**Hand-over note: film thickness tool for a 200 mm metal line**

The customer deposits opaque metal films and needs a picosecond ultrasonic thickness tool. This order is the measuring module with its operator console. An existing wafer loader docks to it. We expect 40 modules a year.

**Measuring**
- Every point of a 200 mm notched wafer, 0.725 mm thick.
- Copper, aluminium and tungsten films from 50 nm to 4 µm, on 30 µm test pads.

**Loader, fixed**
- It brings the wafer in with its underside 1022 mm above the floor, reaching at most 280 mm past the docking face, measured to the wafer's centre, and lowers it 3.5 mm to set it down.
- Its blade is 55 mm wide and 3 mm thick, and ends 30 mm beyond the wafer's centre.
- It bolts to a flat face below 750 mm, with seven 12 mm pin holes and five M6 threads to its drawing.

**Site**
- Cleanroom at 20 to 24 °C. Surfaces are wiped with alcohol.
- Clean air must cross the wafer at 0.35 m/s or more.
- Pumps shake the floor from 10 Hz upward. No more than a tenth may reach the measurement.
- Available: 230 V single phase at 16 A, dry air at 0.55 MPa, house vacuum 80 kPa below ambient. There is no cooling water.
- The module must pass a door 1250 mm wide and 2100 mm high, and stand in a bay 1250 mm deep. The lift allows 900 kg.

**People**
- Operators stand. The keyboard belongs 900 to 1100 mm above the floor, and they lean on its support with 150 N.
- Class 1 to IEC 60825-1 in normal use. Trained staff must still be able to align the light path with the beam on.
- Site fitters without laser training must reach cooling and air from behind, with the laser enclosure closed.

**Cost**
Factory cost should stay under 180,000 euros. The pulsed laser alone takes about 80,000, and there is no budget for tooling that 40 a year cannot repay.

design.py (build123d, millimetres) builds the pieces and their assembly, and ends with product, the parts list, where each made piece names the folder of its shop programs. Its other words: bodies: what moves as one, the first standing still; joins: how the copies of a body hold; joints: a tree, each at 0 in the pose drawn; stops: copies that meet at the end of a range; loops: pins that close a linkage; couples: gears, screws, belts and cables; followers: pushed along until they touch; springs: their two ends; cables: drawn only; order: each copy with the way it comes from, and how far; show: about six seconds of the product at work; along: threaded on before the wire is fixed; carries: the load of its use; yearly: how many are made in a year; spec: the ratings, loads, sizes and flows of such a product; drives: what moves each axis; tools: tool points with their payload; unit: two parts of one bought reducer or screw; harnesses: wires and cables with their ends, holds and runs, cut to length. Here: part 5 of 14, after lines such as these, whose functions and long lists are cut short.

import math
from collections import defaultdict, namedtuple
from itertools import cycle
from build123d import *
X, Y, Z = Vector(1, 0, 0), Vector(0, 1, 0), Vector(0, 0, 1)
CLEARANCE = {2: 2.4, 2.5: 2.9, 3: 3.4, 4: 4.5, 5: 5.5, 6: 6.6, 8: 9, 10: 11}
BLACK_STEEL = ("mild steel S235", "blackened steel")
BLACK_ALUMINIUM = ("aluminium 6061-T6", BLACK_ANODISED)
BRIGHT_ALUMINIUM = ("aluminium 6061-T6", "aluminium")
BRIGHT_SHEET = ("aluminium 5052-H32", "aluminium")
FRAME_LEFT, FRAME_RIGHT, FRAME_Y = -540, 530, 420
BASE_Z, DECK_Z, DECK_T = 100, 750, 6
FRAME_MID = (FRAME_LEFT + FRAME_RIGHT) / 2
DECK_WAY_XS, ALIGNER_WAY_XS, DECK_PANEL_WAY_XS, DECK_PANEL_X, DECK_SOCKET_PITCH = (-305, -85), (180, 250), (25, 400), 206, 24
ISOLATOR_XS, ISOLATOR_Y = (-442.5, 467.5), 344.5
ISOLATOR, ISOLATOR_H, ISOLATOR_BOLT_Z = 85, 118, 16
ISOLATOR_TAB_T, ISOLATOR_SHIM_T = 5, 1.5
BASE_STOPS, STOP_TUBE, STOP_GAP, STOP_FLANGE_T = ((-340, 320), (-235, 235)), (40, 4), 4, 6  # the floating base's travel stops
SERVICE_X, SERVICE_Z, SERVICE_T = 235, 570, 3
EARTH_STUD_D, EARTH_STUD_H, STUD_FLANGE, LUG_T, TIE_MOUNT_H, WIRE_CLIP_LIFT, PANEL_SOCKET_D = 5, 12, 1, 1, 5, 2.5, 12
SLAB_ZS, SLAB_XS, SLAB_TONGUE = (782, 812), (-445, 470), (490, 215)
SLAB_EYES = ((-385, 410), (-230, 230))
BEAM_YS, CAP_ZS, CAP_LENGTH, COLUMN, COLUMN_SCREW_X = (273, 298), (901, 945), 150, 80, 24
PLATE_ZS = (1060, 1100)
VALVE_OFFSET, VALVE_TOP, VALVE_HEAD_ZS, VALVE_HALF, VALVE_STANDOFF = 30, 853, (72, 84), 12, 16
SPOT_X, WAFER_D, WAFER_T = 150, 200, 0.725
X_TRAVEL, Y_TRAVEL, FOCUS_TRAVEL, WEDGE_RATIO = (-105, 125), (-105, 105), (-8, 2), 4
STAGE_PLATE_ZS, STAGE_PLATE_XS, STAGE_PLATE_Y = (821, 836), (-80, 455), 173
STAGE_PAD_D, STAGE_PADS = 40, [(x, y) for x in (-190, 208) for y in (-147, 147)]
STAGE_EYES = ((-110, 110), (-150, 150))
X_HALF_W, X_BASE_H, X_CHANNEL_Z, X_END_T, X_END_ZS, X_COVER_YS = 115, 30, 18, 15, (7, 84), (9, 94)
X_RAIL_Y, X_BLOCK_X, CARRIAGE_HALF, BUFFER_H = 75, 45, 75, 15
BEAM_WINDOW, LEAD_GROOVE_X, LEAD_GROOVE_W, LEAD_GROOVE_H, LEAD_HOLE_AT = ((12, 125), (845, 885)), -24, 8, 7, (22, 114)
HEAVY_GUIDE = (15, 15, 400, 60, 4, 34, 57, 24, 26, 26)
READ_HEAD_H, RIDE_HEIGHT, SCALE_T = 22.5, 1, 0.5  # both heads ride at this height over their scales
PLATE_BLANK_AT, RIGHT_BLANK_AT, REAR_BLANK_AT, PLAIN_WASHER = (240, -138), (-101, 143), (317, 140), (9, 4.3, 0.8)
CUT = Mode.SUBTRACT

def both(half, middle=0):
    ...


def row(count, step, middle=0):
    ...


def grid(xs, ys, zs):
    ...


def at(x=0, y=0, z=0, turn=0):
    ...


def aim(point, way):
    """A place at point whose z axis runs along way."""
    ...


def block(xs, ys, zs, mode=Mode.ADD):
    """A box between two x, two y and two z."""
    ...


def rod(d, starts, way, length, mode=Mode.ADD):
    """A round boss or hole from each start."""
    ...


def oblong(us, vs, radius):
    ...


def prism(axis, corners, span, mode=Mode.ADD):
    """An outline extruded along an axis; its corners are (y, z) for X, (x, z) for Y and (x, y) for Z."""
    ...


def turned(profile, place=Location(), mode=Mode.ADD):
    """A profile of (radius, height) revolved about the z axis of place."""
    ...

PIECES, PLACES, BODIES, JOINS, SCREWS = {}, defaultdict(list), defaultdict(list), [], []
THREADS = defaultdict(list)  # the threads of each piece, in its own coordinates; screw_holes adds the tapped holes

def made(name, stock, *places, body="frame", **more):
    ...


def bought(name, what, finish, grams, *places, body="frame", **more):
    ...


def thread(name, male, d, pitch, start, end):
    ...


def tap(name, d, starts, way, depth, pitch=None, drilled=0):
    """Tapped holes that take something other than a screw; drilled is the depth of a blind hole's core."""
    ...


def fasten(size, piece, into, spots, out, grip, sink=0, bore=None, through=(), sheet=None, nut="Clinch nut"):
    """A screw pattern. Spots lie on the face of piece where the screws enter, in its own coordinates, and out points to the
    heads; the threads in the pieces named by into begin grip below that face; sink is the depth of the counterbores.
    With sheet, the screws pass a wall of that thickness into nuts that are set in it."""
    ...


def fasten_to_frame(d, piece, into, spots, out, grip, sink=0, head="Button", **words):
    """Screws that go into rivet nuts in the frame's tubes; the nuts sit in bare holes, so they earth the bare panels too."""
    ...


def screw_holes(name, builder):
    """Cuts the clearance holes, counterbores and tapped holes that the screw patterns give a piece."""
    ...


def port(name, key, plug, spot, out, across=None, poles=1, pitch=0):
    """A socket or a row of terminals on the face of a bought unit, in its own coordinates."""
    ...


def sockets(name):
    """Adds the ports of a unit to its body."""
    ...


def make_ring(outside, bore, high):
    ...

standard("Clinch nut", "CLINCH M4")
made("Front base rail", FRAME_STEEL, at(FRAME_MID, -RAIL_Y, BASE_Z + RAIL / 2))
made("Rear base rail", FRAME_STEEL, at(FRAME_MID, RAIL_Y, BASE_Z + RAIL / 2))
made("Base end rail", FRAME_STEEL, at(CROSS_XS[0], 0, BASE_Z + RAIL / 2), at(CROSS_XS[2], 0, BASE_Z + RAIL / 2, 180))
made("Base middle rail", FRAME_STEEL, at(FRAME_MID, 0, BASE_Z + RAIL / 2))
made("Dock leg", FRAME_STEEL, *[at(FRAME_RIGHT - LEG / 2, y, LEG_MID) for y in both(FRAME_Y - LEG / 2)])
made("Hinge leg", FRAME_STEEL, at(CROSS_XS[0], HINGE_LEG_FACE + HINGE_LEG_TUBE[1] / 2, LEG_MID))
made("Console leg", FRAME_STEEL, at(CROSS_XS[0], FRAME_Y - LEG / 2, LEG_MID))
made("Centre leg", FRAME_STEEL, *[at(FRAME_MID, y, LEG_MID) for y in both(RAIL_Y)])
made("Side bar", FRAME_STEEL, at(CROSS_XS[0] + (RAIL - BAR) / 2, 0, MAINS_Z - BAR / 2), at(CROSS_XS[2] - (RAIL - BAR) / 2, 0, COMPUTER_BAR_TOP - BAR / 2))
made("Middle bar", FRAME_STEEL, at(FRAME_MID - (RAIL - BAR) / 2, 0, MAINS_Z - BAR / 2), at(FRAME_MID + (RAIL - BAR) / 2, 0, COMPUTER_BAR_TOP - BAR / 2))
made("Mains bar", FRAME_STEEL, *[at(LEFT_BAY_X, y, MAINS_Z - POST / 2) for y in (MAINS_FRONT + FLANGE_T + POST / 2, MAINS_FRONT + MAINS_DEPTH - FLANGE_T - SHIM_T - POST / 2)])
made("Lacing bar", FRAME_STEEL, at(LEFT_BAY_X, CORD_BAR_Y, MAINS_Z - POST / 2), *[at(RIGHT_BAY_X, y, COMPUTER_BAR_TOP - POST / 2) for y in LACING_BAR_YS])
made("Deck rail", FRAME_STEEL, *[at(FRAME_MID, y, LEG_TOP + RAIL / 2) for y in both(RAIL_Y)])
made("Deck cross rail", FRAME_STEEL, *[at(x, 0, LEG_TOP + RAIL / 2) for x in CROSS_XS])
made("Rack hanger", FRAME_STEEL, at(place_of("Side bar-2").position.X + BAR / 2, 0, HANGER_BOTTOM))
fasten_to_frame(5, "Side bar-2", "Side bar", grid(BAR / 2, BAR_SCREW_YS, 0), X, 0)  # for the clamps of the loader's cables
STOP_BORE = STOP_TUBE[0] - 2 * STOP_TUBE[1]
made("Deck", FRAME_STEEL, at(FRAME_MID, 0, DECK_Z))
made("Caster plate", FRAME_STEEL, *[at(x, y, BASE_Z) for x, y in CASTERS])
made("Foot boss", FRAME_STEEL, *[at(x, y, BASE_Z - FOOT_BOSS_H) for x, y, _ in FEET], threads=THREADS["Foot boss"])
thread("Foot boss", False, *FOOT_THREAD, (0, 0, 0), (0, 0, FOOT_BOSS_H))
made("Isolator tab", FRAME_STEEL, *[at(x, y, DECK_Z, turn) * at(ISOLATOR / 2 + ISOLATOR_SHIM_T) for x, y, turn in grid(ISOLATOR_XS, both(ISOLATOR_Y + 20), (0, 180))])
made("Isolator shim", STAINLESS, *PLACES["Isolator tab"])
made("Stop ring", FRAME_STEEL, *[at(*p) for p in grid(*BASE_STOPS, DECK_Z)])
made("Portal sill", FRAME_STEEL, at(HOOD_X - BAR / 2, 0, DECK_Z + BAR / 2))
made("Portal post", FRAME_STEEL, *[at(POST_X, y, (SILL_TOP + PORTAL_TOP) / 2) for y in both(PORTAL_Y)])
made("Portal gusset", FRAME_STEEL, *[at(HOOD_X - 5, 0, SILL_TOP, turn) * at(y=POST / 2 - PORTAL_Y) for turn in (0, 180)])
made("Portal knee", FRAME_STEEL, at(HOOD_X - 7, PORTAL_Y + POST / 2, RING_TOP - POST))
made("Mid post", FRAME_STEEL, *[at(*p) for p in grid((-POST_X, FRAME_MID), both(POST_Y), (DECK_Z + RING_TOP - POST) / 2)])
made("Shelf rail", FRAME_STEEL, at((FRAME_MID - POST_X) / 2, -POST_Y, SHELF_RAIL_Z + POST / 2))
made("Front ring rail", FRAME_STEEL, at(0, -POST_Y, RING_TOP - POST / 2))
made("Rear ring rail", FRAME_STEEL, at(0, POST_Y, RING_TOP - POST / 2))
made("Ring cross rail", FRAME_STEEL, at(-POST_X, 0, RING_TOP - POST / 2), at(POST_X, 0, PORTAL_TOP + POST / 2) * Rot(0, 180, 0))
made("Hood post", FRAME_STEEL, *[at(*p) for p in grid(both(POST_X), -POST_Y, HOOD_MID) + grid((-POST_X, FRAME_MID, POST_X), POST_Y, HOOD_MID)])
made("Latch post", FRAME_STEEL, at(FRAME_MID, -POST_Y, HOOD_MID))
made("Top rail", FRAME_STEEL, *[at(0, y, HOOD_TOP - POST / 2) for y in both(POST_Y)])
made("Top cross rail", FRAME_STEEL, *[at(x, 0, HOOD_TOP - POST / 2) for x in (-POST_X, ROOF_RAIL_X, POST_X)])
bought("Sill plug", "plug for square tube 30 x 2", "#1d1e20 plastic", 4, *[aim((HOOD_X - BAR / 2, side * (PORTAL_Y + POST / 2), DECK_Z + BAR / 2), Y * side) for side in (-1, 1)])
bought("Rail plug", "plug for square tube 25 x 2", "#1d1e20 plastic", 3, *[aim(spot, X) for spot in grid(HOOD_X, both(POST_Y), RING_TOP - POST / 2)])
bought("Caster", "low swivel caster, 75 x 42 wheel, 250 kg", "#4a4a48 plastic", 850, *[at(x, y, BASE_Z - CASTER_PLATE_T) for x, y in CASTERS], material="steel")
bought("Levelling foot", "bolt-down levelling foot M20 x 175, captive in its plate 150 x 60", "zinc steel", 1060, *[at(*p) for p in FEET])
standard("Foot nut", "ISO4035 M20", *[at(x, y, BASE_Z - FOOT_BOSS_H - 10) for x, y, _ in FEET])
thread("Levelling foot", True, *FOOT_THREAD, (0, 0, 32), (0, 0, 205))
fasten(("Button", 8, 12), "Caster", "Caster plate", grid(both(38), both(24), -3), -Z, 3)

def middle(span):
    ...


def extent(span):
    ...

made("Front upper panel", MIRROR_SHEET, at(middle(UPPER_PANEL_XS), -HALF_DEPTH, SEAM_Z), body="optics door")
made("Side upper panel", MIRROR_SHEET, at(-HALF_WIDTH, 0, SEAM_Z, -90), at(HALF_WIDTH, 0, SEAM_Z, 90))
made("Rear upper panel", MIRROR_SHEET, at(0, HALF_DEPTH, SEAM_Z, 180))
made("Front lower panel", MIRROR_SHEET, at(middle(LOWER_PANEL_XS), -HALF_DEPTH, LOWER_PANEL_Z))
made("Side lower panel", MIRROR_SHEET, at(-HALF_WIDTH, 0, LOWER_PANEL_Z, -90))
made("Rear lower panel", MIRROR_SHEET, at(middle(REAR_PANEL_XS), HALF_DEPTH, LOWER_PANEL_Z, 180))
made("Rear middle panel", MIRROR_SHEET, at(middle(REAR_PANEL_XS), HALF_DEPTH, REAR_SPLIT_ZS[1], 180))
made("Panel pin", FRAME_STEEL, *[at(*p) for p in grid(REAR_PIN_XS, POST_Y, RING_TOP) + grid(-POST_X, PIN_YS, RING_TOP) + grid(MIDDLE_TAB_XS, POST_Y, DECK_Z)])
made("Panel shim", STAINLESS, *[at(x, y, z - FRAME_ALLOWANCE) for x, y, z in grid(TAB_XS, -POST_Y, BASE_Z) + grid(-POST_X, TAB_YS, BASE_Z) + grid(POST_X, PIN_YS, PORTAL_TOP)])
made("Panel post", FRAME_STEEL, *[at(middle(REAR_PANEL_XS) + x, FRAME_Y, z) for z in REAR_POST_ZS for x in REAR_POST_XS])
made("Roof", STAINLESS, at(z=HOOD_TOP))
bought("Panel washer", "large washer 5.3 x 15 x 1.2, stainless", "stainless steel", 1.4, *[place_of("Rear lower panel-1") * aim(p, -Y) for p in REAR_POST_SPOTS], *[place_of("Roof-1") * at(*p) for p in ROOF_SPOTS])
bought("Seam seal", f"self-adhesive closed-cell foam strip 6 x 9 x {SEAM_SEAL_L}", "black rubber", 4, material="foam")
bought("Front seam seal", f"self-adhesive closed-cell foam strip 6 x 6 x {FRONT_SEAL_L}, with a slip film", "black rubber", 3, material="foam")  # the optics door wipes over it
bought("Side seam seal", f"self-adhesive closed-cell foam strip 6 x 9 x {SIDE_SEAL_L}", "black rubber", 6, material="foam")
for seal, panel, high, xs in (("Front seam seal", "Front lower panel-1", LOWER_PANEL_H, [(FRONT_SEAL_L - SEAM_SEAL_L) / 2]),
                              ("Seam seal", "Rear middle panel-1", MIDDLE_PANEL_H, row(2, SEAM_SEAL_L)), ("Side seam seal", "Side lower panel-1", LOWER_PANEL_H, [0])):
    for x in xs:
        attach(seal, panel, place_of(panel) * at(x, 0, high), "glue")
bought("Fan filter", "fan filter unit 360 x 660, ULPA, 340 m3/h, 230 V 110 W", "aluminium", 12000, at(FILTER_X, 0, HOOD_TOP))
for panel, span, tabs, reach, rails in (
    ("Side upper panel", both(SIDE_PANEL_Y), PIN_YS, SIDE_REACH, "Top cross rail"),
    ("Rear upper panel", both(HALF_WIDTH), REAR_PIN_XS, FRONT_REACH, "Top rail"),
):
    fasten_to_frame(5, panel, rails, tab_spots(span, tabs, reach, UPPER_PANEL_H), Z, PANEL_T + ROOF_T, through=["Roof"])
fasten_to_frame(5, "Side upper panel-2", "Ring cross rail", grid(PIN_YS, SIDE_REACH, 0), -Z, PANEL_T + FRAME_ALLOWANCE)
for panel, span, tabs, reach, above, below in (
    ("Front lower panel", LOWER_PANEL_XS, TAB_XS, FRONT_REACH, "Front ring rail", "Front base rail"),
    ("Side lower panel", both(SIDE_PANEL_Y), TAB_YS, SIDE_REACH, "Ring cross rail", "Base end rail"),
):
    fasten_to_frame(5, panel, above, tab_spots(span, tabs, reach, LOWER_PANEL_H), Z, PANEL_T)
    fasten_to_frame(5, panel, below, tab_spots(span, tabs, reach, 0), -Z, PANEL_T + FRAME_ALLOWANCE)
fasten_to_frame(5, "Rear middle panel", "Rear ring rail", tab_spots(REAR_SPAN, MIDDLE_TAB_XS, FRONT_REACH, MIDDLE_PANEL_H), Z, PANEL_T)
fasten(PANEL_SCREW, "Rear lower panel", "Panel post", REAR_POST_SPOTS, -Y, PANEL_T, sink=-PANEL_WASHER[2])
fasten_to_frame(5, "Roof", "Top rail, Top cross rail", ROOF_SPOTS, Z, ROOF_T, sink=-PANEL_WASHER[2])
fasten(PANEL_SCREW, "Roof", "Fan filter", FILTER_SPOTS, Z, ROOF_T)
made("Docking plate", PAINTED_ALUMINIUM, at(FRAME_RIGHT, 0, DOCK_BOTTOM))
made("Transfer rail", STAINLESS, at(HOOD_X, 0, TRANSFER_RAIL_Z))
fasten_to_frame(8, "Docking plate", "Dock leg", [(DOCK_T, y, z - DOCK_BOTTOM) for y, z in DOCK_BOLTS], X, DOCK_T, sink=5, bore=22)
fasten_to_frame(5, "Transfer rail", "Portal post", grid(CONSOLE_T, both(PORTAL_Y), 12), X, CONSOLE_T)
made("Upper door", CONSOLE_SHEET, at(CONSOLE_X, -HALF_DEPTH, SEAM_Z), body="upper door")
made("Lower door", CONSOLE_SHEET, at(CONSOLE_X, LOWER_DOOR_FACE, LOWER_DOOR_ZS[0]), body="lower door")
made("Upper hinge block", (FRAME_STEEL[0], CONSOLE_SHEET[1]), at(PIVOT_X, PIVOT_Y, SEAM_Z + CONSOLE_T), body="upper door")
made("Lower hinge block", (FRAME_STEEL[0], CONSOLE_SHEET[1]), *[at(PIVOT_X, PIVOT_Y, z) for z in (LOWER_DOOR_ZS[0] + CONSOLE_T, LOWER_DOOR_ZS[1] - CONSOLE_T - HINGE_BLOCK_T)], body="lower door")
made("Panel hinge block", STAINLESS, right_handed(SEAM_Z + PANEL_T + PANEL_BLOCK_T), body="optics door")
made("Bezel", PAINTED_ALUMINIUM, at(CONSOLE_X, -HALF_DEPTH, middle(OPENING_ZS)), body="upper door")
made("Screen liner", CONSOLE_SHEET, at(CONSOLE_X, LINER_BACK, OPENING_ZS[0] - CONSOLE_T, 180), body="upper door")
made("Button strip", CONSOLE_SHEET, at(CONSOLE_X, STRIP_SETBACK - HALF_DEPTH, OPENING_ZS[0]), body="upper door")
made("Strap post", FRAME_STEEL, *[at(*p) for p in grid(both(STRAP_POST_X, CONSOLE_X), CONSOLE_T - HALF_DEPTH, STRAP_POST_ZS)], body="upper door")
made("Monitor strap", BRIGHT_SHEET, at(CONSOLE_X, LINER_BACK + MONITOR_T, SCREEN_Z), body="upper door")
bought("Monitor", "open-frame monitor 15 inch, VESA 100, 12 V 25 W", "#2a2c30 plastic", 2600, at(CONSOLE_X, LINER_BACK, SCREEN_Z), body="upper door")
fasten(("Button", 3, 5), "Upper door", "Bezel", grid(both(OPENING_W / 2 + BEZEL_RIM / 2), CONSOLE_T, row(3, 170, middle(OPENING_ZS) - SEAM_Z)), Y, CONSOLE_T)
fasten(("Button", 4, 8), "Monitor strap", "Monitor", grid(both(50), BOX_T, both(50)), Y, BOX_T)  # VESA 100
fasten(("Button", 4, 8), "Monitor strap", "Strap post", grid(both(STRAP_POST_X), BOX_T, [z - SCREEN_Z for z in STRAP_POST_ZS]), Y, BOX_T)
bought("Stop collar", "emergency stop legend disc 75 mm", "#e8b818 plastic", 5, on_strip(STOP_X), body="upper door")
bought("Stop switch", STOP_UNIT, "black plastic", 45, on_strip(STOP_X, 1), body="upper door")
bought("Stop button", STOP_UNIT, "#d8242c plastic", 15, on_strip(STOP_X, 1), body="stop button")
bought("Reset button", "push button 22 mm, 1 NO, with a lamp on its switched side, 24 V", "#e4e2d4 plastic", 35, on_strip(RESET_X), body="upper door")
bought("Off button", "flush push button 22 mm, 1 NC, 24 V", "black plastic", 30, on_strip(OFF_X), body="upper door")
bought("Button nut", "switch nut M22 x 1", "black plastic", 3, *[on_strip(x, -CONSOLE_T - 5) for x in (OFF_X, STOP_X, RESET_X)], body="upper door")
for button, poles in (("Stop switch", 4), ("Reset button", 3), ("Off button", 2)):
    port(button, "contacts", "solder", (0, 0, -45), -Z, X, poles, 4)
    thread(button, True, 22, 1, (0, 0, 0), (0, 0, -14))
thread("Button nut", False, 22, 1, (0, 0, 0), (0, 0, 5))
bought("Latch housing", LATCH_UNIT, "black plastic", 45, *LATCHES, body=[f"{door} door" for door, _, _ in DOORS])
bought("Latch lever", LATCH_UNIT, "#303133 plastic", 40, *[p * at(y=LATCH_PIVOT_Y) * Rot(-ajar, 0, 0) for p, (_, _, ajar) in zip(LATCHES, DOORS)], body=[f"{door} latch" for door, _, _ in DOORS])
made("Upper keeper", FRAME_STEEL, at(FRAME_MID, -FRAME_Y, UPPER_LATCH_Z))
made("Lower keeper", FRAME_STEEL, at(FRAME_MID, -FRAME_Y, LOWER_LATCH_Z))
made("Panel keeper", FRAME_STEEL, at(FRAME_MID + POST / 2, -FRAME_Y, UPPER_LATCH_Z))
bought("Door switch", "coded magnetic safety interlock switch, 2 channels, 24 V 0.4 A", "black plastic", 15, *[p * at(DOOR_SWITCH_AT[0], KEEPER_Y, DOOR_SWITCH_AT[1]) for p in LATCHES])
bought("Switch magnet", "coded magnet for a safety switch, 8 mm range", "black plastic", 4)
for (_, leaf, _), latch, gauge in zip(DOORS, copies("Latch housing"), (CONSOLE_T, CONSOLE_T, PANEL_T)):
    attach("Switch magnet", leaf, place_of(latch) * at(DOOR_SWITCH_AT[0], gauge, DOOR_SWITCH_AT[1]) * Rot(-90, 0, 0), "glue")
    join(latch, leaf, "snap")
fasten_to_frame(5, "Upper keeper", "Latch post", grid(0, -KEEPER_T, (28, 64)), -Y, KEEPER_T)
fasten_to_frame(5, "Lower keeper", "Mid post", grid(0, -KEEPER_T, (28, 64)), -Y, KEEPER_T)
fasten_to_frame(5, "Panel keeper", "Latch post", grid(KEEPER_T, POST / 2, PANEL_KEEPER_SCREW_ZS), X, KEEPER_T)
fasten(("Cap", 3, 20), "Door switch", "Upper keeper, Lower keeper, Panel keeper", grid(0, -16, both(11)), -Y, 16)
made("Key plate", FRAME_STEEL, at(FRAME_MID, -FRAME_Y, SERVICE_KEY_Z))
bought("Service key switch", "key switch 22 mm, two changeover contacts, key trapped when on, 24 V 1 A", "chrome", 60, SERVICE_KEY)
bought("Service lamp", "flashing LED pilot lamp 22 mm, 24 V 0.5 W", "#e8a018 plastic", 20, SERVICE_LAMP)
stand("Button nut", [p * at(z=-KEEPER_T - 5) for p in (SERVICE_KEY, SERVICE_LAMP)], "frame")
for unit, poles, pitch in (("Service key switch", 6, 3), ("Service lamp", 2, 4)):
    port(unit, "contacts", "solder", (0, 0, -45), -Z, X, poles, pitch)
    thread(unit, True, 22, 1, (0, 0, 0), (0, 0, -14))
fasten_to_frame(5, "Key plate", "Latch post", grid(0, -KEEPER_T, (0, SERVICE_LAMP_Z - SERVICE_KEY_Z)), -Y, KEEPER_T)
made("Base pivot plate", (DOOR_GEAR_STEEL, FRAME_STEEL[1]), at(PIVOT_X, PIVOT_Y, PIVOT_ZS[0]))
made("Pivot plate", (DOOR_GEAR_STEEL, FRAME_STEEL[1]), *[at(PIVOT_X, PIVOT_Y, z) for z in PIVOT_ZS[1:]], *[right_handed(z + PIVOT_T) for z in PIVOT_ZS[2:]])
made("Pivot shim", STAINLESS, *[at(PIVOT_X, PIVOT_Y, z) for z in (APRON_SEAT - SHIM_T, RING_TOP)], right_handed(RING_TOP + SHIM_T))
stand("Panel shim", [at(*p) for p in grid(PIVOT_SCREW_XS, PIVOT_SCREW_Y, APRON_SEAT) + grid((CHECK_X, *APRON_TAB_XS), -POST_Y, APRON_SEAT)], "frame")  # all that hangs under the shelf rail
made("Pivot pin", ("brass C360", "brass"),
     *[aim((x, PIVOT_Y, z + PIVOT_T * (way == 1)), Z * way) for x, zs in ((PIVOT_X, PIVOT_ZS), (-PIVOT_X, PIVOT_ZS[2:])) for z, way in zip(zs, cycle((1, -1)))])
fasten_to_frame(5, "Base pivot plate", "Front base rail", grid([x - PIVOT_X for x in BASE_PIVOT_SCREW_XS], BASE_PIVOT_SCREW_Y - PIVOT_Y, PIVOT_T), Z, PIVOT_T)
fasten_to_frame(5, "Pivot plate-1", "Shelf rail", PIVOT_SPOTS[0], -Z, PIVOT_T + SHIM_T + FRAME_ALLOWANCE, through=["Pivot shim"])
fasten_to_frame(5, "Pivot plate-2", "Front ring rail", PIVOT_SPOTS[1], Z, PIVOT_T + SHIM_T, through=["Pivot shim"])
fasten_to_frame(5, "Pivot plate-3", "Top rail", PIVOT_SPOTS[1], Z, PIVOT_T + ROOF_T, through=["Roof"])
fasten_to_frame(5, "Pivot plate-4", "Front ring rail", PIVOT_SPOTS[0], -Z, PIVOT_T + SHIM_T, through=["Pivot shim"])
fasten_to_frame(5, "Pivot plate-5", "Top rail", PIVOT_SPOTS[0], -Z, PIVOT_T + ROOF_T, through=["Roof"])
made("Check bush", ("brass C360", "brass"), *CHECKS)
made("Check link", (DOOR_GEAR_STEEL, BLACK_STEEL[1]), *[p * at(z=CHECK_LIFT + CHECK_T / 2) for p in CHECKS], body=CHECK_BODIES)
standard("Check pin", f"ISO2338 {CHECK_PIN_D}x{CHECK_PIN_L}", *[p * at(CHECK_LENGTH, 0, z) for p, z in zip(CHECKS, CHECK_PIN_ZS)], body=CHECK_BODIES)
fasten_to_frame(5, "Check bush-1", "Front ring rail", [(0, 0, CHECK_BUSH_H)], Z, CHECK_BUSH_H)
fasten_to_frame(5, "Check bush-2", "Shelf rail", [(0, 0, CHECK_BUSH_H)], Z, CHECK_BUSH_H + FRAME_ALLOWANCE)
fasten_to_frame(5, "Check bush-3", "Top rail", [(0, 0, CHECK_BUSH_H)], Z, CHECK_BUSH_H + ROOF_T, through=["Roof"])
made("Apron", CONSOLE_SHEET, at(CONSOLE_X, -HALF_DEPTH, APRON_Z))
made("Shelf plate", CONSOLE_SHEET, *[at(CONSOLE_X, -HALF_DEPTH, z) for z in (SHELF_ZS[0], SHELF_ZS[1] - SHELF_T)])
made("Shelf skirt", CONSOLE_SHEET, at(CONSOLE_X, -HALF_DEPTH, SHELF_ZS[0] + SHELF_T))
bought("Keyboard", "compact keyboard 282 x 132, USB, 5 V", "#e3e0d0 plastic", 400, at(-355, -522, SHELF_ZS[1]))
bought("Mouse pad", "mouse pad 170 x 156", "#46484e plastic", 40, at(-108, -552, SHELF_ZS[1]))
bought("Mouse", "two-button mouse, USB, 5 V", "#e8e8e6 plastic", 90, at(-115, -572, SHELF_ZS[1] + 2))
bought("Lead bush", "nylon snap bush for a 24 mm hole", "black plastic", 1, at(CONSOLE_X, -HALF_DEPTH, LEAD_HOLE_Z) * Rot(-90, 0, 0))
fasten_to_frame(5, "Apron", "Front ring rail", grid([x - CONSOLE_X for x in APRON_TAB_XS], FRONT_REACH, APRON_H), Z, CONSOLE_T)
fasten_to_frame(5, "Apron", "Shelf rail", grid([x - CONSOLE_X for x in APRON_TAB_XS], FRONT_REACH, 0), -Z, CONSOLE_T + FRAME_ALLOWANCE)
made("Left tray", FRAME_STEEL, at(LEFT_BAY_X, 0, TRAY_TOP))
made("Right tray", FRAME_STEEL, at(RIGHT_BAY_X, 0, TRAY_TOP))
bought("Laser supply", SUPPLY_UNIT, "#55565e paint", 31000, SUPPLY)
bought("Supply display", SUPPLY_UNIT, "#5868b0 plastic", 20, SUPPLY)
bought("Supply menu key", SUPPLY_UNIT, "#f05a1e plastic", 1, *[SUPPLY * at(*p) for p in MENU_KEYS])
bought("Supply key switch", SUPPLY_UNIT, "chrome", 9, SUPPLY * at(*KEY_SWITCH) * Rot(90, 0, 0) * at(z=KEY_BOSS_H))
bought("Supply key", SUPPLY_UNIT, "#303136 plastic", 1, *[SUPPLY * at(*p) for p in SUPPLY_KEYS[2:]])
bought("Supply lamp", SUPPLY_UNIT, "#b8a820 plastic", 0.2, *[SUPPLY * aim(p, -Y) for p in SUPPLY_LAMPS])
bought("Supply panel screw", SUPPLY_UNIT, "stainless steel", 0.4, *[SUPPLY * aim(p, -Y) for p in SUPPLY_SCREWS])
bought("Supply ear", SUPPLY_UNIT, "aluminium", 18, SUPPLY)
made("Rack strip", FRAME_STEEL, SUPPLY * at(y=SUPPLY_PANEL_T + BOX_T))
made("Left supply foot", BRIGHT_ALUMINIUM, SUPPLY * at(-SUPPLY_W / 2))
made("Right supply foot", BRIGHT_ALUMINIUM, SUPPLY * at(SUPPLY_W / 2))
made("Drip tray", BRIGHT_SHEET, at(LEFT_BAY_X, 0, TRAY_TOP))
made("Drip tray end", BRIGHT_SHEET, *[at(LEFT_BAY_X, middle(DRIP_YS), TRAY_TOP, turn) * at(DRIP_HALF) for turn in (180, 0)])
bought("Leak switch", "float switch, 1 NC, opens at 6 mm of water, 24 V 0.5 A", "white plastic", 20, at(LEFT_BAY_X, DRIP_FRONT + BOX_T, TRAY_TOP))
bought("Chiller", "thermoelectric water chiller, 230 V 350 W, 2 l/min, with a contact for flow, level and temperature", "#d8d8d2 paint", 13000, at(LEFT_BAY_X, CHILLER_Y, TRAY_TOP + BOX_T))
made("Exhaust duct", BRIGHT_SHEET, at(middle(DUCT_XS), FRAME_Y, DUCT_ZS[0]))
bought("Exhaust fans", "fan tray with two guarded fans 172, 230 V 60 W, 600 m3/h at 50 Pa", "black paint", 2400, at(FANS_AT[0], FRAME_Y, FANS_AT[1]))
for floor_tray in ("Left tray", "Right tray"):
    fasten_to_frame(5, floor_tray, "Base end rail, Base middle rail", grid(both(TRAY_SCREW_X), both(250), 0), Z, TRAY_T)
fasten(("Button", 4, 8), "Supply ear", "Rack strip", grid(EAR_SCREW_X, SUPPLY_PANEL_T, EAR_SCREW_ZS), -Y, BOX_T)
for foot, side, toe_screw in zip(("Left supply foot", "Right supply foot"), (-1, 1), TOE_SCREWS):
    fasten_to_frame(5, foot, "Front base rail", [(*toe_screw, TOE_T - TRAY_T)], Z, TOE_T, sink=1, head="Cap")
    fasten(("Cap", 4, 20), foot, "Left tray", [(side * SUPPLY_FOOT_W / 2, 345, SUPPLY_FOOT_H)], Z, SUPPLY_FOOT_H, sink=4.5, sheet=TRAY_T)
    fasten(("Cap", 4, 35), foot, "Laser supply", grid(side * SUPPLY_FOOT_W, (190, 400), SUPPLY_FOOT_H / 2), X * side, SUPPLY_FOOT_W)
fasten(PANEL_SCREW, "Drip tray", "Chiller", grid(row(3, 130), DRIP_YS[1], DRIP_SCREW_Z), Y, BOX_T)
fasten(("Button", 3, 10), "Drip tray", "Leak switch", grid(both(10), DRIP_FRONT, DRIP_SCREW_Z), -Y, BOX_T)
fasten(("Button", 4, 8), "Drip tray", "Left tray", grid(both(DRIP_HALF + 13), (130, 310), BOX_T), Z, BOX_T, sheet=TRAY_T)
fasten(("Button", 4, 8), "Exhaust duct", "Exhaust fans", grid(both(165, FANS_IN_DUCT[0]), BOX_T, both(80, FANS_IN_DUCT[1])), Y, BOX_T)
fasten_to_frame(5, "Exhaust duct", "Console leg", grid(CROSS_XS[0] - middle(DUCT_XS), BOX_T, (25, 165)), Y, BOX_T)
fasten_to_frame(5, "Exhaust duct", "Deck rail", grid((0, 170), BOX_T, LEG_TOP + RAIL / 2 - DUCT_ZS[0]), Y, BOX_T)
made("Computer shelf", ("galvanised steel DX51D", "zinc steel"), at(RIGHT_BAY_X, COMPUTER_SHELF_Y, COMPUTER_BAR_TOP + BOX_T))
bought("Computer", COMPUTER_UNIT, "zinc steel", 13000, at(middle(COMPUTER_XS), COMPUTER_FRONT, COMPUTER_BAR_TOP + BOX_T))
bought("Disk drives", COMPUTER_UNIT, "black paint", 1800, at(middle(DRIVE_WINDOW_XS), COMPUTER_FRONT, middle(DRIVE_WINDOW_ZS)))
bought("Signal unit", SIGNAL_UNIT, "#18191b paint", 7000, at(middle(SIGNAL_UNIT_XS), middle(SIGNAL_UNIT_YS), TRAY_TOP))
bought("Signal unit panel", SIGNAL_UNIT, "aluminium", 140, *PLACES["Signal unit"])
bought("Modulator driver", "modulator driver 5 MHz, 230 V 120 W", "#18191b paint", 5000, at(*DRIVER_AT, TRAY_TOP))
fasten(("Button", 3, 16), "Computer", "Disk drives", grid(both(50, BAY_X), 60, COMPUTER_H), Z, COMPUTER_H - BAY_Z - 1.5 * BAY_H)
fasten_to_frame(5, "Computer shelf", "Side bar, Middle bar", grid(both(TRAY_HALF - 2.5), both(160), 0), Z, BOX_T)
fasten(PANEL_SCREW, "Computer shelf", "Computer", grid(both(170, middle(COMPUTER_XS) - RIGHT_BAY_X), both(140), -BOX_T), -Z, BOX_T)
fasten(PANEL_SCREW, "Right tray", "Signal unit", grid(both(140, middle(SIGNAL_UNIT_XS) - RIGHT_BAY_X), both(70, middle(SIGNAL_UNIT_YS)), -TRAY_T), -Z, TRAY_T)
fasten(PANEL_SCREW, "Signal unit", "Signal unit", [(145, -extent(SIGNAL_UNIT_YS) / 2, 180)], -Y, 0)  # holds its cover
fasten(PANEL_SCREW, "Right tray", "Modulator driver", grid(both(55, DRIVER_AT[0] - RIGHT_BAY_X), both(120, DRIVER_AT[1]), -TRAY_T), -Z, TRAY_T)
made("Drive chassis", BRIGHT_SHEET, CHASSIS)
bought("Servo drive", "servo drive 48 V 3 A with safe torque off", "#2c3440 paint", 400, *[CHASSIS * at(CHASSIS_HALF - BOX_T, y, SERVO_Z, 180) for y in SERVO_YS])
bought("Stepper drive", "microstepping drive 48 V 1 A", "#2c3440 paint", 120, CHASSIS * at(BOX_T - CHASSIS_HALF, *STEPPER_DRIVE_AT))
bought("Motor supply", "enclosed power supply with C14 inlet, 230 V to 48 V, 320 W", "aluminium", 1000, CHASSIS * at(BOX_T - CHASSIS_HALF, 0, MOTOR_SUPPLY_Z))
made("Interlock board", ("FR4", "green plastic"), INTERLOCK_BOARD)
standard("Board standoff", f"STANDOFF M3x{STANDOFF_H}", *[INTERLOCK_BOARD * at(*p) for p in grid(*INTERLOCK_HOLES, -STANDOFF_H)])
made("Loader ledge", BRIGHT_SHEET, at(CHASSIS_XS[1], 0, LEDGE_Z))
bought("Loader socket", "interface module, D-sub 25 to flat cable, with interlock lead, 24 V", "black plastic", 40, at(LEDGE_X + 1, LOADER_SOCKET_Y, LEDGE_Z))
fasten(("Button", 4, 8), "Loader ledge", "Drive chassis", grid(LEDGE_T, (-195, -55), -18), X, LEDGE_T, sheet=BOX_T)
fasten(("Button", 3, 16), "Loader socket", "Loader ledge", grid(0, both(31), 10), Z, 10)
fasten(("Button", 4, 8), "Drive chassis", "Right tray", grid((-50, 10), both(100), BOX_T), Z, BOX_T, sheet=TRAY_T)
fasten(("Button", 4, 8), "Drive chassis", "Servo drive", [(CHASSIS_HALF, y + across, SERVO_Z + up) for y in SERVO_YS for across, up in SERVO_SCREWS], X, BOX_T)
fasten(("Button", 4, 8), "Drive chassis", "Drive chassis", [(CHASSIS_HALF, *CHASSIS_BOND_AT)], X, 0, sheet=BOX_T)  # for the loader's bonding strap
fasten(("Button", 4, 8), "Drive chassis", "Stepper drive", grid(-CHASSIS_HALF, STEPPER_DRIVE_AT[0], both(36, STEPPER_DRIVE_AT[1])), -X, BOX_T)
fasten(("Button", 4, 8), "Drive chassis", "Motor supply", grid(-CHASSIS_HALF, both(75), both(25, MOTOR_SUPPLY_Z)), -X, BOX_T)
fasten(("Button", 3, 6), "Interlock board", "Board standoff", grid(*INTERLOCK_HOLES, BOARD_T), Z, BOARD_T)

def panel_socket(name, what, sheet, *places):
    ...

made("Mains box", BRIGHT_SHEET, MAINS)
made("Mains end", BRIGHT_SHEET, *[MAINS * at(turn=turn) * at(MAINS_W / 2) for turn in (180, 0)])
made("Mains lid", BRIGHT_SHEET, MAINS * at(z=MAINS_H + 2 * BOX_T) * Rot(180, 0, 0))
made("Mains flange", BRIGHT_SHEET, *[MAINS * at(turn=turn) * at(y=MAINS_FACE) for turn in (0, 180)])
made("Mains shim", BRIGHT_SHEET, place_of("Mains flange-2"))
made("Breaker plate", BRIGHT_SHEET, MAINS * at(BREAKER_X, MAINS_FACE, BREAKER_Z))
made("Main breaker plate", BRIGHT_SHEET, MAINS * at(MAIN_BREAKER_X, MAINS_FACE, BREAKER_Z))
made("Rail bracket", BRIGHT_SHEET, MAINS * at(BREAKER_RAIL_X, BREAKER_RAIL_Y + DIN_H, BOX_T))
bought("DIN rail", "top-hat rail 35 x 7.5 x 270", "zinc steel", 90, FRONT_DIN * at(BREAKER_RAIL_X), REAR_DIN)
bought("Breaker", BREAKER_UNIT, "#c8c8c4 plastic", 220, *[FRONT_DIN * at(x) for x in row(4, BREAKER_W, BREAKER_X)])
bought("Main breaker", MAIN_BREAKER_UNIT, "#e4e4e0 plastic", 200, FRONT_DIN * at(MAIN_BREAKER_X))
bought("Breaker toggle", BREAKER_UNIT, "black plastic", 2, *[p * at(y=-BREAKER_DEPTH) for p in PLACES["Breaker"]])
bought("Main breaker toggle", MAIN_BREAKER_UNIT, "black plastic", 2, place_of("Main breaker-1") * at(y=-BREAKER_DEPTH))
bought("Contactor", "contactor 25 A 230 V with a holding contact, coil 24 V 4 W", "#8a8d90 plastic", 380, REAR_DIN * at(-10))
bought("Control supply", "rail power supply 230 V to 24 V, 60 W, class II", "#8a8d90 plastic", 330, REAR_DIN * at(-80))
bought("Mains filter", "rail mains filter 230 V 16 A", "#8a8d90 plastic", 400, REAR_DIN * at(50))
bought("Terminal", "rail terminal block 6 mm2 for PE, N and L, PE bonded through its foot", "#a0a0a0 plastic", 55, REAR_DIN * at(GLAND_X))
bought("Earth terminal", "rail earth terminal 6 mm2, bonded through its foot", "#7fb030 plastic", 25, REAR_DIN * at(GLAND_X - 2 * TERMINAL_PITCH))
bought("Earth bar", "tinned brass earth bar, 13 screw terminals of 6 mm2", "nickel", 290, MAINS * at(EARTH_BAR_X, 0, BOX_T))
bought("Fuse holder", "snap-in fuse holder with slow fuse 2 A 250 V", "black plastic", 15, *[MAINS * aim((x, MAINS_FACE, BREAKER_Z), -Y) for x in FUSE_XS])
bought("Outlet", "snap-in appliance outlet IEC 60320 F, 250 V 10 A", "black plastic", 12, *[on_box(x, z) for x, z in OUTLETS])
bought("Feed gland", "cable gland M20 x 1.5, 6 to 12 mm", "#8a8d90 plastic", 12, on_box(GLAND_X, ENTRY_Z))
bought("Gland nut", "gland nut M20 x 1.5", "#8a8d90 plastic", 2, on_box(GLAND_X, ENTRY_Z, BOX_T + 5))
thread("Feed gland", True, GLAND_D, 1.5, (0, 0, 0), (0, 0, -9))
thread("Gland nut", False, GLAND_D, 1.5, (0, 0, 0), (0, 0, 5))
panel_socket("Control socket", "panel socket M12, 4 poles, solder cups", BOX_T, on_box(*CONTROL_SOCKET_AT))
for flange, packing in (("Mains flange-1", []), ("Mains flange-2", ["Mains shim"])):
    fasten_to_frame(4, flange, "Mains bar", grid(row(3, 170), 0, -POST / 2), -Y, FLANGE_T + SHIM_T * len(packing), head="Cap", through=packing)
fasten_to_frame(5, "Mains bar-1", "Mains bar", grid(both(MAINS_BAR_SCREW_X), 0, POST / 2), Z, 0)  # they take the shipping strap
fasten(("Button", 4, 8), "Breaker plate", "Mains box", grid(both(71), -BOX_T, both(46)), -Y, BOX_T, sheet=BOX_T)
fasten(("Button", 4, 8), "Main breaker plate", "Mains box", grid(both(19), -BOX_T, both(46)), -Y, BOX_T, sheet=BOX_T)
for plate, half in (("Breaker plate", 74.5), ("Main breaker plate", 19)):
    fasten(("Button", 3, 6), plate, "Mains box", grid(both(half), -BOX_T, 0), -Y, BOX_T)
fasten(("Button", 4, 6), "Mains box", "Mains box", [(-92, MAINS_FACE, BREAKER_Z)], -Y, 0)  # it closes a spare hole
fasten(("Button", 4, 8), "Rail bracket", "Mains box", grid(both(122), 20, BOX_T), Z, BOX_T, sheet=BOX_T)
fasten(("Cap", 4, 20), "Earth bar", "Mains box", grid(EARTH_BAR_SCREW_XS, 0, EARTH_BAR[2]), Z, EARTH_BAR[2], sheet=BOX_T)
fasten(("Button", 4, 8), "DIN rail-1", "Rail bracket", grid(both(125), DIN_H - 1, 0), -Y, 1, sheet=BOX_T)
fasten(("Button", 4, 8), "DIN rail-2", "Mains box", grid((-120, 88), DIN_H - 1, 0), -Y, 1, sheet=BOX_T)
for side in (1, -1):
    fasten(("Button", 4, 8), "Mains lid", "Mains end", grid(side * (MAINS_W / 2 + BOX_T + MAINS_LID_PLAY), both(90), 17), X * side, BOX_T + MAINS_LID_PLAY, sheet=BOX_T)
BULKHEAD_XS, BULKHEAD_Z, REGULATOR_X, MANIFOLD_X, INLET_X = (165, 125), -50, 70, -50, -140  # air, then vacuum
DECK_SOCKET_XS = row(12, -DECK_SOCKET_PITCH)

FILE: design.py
def make_bulkhead_fitting():
    with BuildPart() as fitting:
        turned([(2, -12), (3.2, -12), (3.2, -20), (6, -20), (6, 0), (8, 0), (8, 10), (3.2, 10), (3.2, 2), (2, 2)])
    return fitting.part


def make_filter_regulator():
    with BuildPart() as regulator:
        block(both(25), (-42, 0), both(35))
        rod(36, (0, -21, -35), -Z, 55)
        rod(30, (0, -21, 35), Z, 35)
        rod(40, (0, 0, 0), Y, 12)
        sockets("Filter regulator")
        screw_holes("Filter regulator", regulator)
    return regulator.part


def make_valve_manifold():
    with BuildPart() as manifold:
        block(both(40), (-22, 0), both(25))
        for x in both(20):
            block(both(8, x), (-55, -22), (-25, 45))
        sockets("Valve manifold")
        screw_holes("Valve manifold", manifold)
    return manifold.part


def make_gate_valve_and_regulator():
    """The gate's valve on its sandwich regulator: at 0.15 MPa the blade lifts with 11 N, and two throttles set its speed.
    With neither coil fed, the valve's springs centre it and vent both sides of the cylinder."""
    with BuildPart() as plate:
        block(both(8), (-36, -22), (-25, 45))
        rod(12, (0, -29, 45), Z, 16)
        rod(4, grid(both(4), -29, -25), -Z, 6)
        block(both(8), (-55, -36), (-15, 35))  # valve
        block(both(7), (-54, -38), (-37, 57))  # coils
        screw_holes("Gate valve and regulator", plate)
    return plate.part


def make_mains_inlet():
    with BuildPart() as inlet:
        prism("Y", oblong(both(27), both(17), 4), (0, 3))
        block(both(15.5), (-30, 0), both(12))
        block(both(12.5), (-58, 0), both(12))  # its insulating cover
        block(both(14), (-16, 3), both(10.5), CUT)
        for x, z in ((-6.5, -4), (6.5, -4), (0, 4)):
            block(both(2.5, x), (-16, 0), both(1, z))
        sockets("Mains inlet")
        screw_holes("Mains inlet", inlet)
    return inlet.part


def make_deck_panel():
    """Every cable of the floating base is plugged here."""
    with BuildPart() as panel:
        prism("Z", oblong(both(DECK_SOCKET_XS[0] + 16), both(35), 4), (0, SERVICE_T))
        rod(PANEL_SOCKET_D + 0.3, grid(DECK_SOCKET_XS, 0, 0), Z, SERVICE_T, CUT)
        screw_holes("Deck panel", panel)
    return panel.part


SERVICE = at(SERVICE_X, FRAME_Y, SERVICE_Z)
made("Service panel", BRIGHT_SHEET, SERVICE, threads=THREADS["Service panel"])
bought("Bulkhead fitting", "push-in bulkhead union 6.35, M12 x 1", "nickel", 18, *[SERVICE * aim((x, SERVICE_T, BULKHEAD_Z), Y) for x in BULKHEAD_XS])
bought("Filter regulator", "air filter regulator with gauge, 0.05 to 0.7 MPa", "#c8c8c4 paint", 300, SERVICE * at(REGULATOR_X))
MANIFOLD_UNIT = "manifold with 5/3 exhaust-centre gate valve on a 0.15 MPa regulator and throttle plate, vacuum valve, vacuum switch and air pressure switch, 24 V 3 W"
bought("Valve manifold", MANIFOLD_UNIT, "#c8c8c4 paint", 300, SERVICE * at(MANIFOLD_X))
bought("Gate valve and regulator", MANIFOLD_UNIT, "aluminium", 50, SERVICE * at(MANIFOLD_X))
bought("Mains inlet", "appliance inlet C20 with cover and cord grip, 250 V 16 A", "black plastic", 25, SERVICE * at(INLET_X, SERVICE_T))
thread("Bulkhead fitting", True, 12, 1, (0, 0, 0), (0, 0, -20))
port("Mains inlet", "cord", "mould", (-12.5, -50, 0), -X)
port("Bulkhead fitting", "inner", "fitting", (0, 0, -10), -Z)
port("Filter regulator", "in", "fitting", (25, -14, 10), X)
port("Filter regulator", "out", "fitting", (-25, -14, 10), -X)
port("Valve manifold", "air", "fitting", (40, -14, 10), X)
port("Valve manifold", "vacuum", "fitting", (25, -14, -25), -Z)
port("Valve manifold", "valves", "M12 8", (-15, -14, -25), -Z)
for key, x in zip(("chuck", "gate up", "gate down", "isolators"), row(4, 20)):
    port("Valve manifold", key, "fitting", (x, -14, 25), Z)
DECK_PANEL = at(DECK_PANEL_X, ISOLATOR_Y, DECK_Z)
DECK_SOCKETS = [DECK_PANEL * at(x, 0, SERVICE_T) for x in DECK_SOCKET_XS]
made("Deck panel", BRIGHT_SHEET, DECK_PANEL)
# From the docking side on: three encoders, three servo motors; focus motor, controls, camera, sensors; detector, modulator
panel_socket("Panel socket", "panel feed-through M12, 8 poles", SERVICE_T, *DECK_SOCKETS[:3], *DECK_SOCKETS[8:10])
panel_socket("Focus socket", "panel feed-through M12 power, M-coded, 6 poles, 630 V", SERVICE_T, DECK_SOCKETS[6])
panel_socket("Guard socket", "panel feed-through M12, 17 poles, 30 V", SERVICE_T, DECK_SOCKETS[7])
panel_socket("Motor socket", "panel feed-through M12, 4 poles", SERVICE_T, *DECK_SOCKETS[3:6])
panel_socket("Coax socket", "panel feed-through BNC, insulated", SERVICE_T, *DECK_SOCKETS[10:])
for unit, plug in (("Panel socket", "M12 8"), ("Motor socket", "M12 4"), ("Focus socket", "M12 power 6"), ("Guard socket", "M12 17"), ("Coax socket", "BNC")):
    port(unit, "upper", plug, (0, 0, 3), Z)
    port(unit, "lower", plug, (0, 0, -8), -Z)
fasten(("Button", 4, 8), "Deck panel", "Deck", grid(both(120), both(28), SERVICE_T), Z, SERVICE_T)
for leg, x in zip(("Centre leg", "Dock leg"), both(SERVICE_X - FRAME_MID)):
    fasten_to_frame(5, "Service panel", leg, grid(x, SERVICE_T, both(75)), Y, SERVICE_T)
fasten(("Button", 4, 8), "Service panel", "Filter regulator", grid(both(17, REGULATOR_X), SERVICE_T, 28), Y, SERVICE_T)
fasten(("Button", 4, 8), "Service panel", "Valve manifold", grid(both(32, MANIFOLD_X), SERVICE_T, 0), Y, SERVICE_T)
fasten(("Cap", 3, 30), "Gate valve and regulator", "Valve manifold", [(-3.5, -55, 0), (3.5, -55, 20)], -Y, 33, sink=8)
fasten(("Button", 3, 6), "Mains inlet", "Service panel", grid(both(21), 3, 0), Y, 3)


# ======================================================================== Floating base


def make_isolator():
    with BuildPart() as isolator:
        prism("Z", oblong(both(ISOLATOR / 2), both(ISOLATOR / 2), 2), (0, ISOLATOR_H))
        rod(76, (0, 0, ISOLATOR_H), Z, CAP_ZS[0] - DECK_Z - ISOLATOR_H - 8)
        rod(60, (0, 0, ISOLATOR_H), Z, CAP_ZS[0] - DECK_Z - ISOLATOR_H)
        sockets("Isolator")
        screw_holes("Isolator", isolator)
    return isolator.part


def make_slab():
    (left, right), (tongue, tongue_y), half = SLAB_XS, SLAB_TONGUE, BEAM_YS[1]
    side = [(left, half, 3), (right, half, 3), (right, tongue_y, 10), (tongue, tongue_y, 3)]
    with BuildPart() as slab:
        prism("Z", side + [(x, -y, r) for x, y, r in side[::-1]], (-extent(SLAB_ZS), 0))
        tap("Slab", 8, grid(*SLAB_EYES, 0), -Z, extent(SLAB_ZS))  # for eye bolts
        screw_holes("Slab", slab)
    return slab.part


def make_side_beam():
    with BuildPart() as beam:
        block(both(extent(SLAB_XS) / 2), (0, extent(BEAM_YS)), (0, CAP_ZS[1] - SLAB_ZS[1]))
        prism("Y", oblong([x - middle(SLAB_XS) for x in BEAM_WINDOW[0]], [z - SLAB_ZS[1] for z in BEAM_WINDOW[1]], 6), (0, extent(BEAM_YS)), CUT)
        screw_holes("Side beam", beam)
    return beam.part


def make_isolator_cap():
    with BuildPart() as cap:
        block((ISOLATOR / 2 - CAP_LENGTH, ISOLATOR / 2), both(ISOLATOR_Y - BEAM_YS[1]), (0, extent(CAP_ZS)))
        screw_holes("Isolator cap", cap)
    return cap.part


def make_column():
    with BuildPart() as column:
        block(both(COLUMN / 2), both(COLUMN / 2), (0, PLATE_ZS[0] - CAP_ZS[1]))
        rod(12, grid(both(COLUMN_SCREW_X), 0, 0), Z, PLATE_ZS[0] - CAP_ZS[1], CUT)
    return column.part


STOP_SLEEVE_H, STOP_FLANGE_D = SLAB_ZS[0] - DECK_Z + DECK_T + STOP_GAP + STOP_FLANGE_T, STOP_BORE + 4 * STOP_GAP


def make_stop_sleeve():
    """Hangs from the slab through ring and deck, clear of both, and stops the base sideways and upward. For shipping, slotted packers fill the gaps at its ends."""
    shank, flange, foot = STOP_BORE / 2 - STOP_GAP, STOP_FLANGE_D / 2, -STOP_SLEEVE_H
    with BuildPart() as sleeve:
        turned([(0, foot), (flange, foot), (flange, foot + STOP_FLANGE_T), (shank, foot + STOP_FLANGE_T), (shank, -1), (shank - 1, 0), (0, 0)])
        screw_holes("Stop sleeve", sleeve)
    return sleeve.part


def make_valve_bracket():
    """The origin lies on the isolator's side, on the deck."""
    step, foot = VALVE_STANDOFF / 2, VALVE_HEAD_ZS[0]
    with BuildPart() as bracket:
        prism("X", [(0, ISOLATOR_H), (0, ISOLATOR_H - 14), (step, ISOLATOR_H - 14, 3.5), (step, foot), (VALVE_STANDOFF, foot), (VALVE_STANDOFF, ISOLATOR_H)], both(VALVE_HALF))
        screw_holes("Valve bracket", bracket)
    return bracket.part


def make_levelling_valve():
    under, over = VALVE_HEAD_ZS
    with BuildPart() as valve:
        block(both(VALVE_HALF), (VALVE_STANDOFF, 62), VALVE_HEAD_ZS)
        turned([(0, 3), (6, 3), (6, 12), (4, 12), (4, 25), (16, 25), (16, under), (0, under)], at(y=35))
        block(both(4), (18, 62), (over + 4, over + 8))
        block(both(4), (18, 26), (over, over + 4))
        rod(5, (0, 56, over), Z, VALVE_TOP - DECK_Z - over)
        sockets("Levelling valve")
        screw_holes("Levelling valve", valve)
    return valve.part


def make_valve_arm():
    drop = VALVE_TOP - CAP_ZS[0]
    with BuildPart() as arm:
        prism("X", [(0, 0), (25, 0, 3), (25, drop), (66, drop), (66, drop + 8), (35, drop + 8, 3), (35, 20), (0, 20)], both(5))
        screw_holes("Valve arm", arm)
    return arm.part


def make_air_tee():
    """Its run lies along x and its branch toward +y."""
    with BuildPart() as tee:
        prism("Z", oblong(both(7), (-14, 7), 1), (0, 14))
        sockets("Air tee")
        screw_holes("Air tee", tee)
    return tee.part


CORNERS = [(x, y, 0 if x > 0 else 180) for x in ISOLATOR_XS for y in both(ISOLATOR_Y)]
VALVES = [(ISOLATOR_XS[1] + VALVE_OFFSET, 0), (ISOLATOR_XS[1] + VALVE_OFFSET - 6, 180), (ISOLATOR_XS[0] - VALVE_OFFSET, 180)]
bought("Isolator", "air isolator 85 x 85, 150 kg, 2 Hz", "#1d1e20 paint", 3200, *[at(x, y, DECK_Z, 0 if y < 0 else 180) for x, y, _ in CORNERS])
made("Slab", BLACK_STEEL, at(z=SLAB_ZS[1]))
made("Side beam", BLACK_STEEL, *[at(middle(SLAB_XS), 0, SLAB_ZS[1], turn) * at(y=BEAM_YS[0]) for turn in (180, 0)])
made("Isolator cap", BLACK_STEEL, *[at(x, y, CAP_ZS[0], turn) for x, y, turn in CORNERS])
made("Column", BLACK_ALUMINIUM, *[at(x, y, CAP_ZS[1]) for x, y, _ in CORNERS])
made("Stop sleeve", BLACK_STEEL, *[at(*p) for p in grid(*BASE_STOPS, SLAB_ZS[0])])
bought("Levelling valve", "levelling valve with lever, 0.6 MPa", "#1d1e20 paint", 220, *[at(x, 0, DECK_Z, turn) * at(y=ISOLATOR / 2 - ISOLATOR_Y) for x, turn in VALVES])
made("Valve bracket", BRIGHT_ALUMINIUM, *PLACES["Levelling valve"])
made("Valve arm", BRIGHT_ALUMINIUM, *[at(x, 0, CAP_ZS[0], turn) * at(y=-BEAM_YS[1]) for x, turn in VALVES])
bought("Air tee", "push-in tee for 4 mm tube", "#c8c8c4 plastic", 6, at(385, 200, DECK_Z, -90), at(385, 100, DECK_Z, 90), at(-400, 190, DECK_Z, 90))
for key, way in (("left", -X), ("right", X), ("branch", Y)):
    port("Air tee", key, "fitting", way * 7 + Z * 7, way)
port("Isolator", "air", "fitting", (0, ISOLATOR / 2, 14), Y)
port("Levelling valve", "in", "fitting", (0, 37, 8.5), Y)
port("Levelling valve", "out", "fitting", (0, 49, 40), Y)
fasten(("Cap", 3, 20), "Air tee", "Deck", [(0, -9, 14)], Z, 14)
fasten(("Button", 8, 20), "Isolator tab", "Isolator", [(ISOLATOR_TAB_T, 0, ISOLATOR_BOLT_Z)], X, ISOLATOR_TAB_T + ISOLATOR_SHIM_T, through=["Isolator shim"])
fasten(("Cap", 10, 35), "Stop sleeve", "Slab", [(0, 0, -STOP_SLEEVE_H)], -Z, STOP_SLEEVE_H, sink=26)
fasten(("Cap", 10, 35), "Slab", "Side beam", grid(row(5, 200, middle(SLAB_XS)), both(middle(BEAM_YS)), -extent(SLAB_ZS)), -Z, extent(SLAB_ZS), sink=11)
fasten(("Cap", 10, 35), "Side beam", "Isolator cap", grid([*both(370), *both(435)], 0, middle(CAP_ZS) - SLAB_ZS[1]), -Y, extent(BEAM_YS), sink=11)
fasten(("Cap", 10, 35), "Isolator cap", "Isolator", [(0, 0, extent(CAP_ZS))], Z, extent(CAP_ZS), sink=26)
fasten(("Cap", 4, 20), "Valve bracket", "Isolator", grid(both(6), VALVE_STANDOFF, ISOLATOR_H - 7), Y, VALVE_STANDOFF, sink=4.5)
fasten(("Cap", 4, 16), "Valve bracket", "Levelling valve", grid(both(6), VALVE_STANDOFF / 2, middle(VALVE_HEAD_ZS)), -Y, VALVE_STANDOFF / 2)
fasten(("Cap", 5, 50), "Valve arm", "Isolator cap", grid(0, 35, (5.5, 14.5)), Y, 35)


# ======================================================================== Guides, linear motors, scales


def rail_section(guide, span, play=0, mode=Mode.ADD):
    half, high = guide[0] / 2 + play, guide[1] + play
    groove = guide[1] - 2.5
    side = [(half, 0), (half, groove - 1.2), (half - 1, groove), (half, groove + 1.2), (half, high)]
    prism("X", side + [(-y, z) for y, z in side[::-1]], span, mode)


def make_guide_rail(name, guide):
    with BuildPart() as rail:
        rail_section(guide, both(guide[2] / 2))
        screw_holes(name, rail)
    return rail.part


def make_guide_block(name, guide):
    width, length, top = guide[5:8]
    with BuildPart() as runner:
        block(both(length / 2), both(width / 2), (top / 5, top))
        rail_section(guide, both(length / 2), 0.04, CUT)
        screw_holes(name, runner)
    return runner.part


def rail_spots(guide):
    _, high, length, pitch = guide[:4]
    return grid(row(length // pitch + 1, pitch), 0, high)


def make_magnet_track(name, motor):
    length, spine, mouth, high = motor[:4]
    with BuildPart() as track:
        block(both(length / 2), (spine, mouth), (0, high))
        block(both(length / 2), (spine + 11, mouth), both(3.5, high / 2), CUT)
        screw_holes(name, track)
    return track.part


def make_motor_coil(name, motor):
    _, spine, mouth, high, length, edge, top = motor
    with BuildPart() as coil:
        block(both(length / 2), (spine + 12, edge), both(3, high / 2))
        block(both(length / 2), (mouth + 2, edge), (3, top))
        sockets(name)
        screw_holes(name, coil)
    return coil.part


def make_scale():
    with BuildPart() as scale_tape:
        block(both(130), both(3), (0, SCALE_T))
    return scale_tape.part


def make_read_head():
    with BuildPart() as head:
        block(both(18), both(5), (-READ_HEAD_H, 0))
        sockets("Read head")
        screw_holes("Read head", head)
    return head.part


def make_buffer():
    with BuildPart() as buffer:
        turned([(0, -6), (2, -6), (2, 0), (5, 0), (4, BUFFER_H), (0, BUFFER_H)])
    return buffer.part


# ======================================================================== X axis; its pieces have their origin under the measuring spot

X_ENDS = (X_TRAVEL[0] - CARRIAGE_HALF - BUFFER_H, X_TRAVEL[1] + CARRIAGE_HALF + BUFFER_H)
X_CARRIAGE_Z = STAGE_PLATE_ZS[1] + X_BASE_H + HEAVY_GUIDE[7]
X_CARRIAGE_T, X_RIB_Y, X_SCALE_Y, X_BUFFER_Z, X_COVER_T = 22, 104, -52, 65, 3


def make_stage_pad():
    return make_ring(STAGE_PAD_D, CLEARANCE[8], STAGE_PLATE_ZS[0] - SLAB_ZS[1])  # faced to level the stage


def make_stage_plate():
    with BuildPart() as plate:
        block([x - SPOT_X for x in STAGE_PLATE_XS], both(STAGE_PLATE_Y), (-extent(STAGE_PLATE_ZS), 0))
        tap("Stage plate", 8, grid(*STAGE_EYES, 0), -Z, extent(STAGE_PLATE_ZS))  # for eye bolts
        screw_holes("Stage plate", plate)
    return plate.part


def make_earth_block():
    with BuildPart() as bar:
        block(both(40), both(10), (0, 10))
        screw_holes("Earth block", bar)
    return bar.part


def make_plain_washer():
    return make_ring(*PLAIN_WASHER)
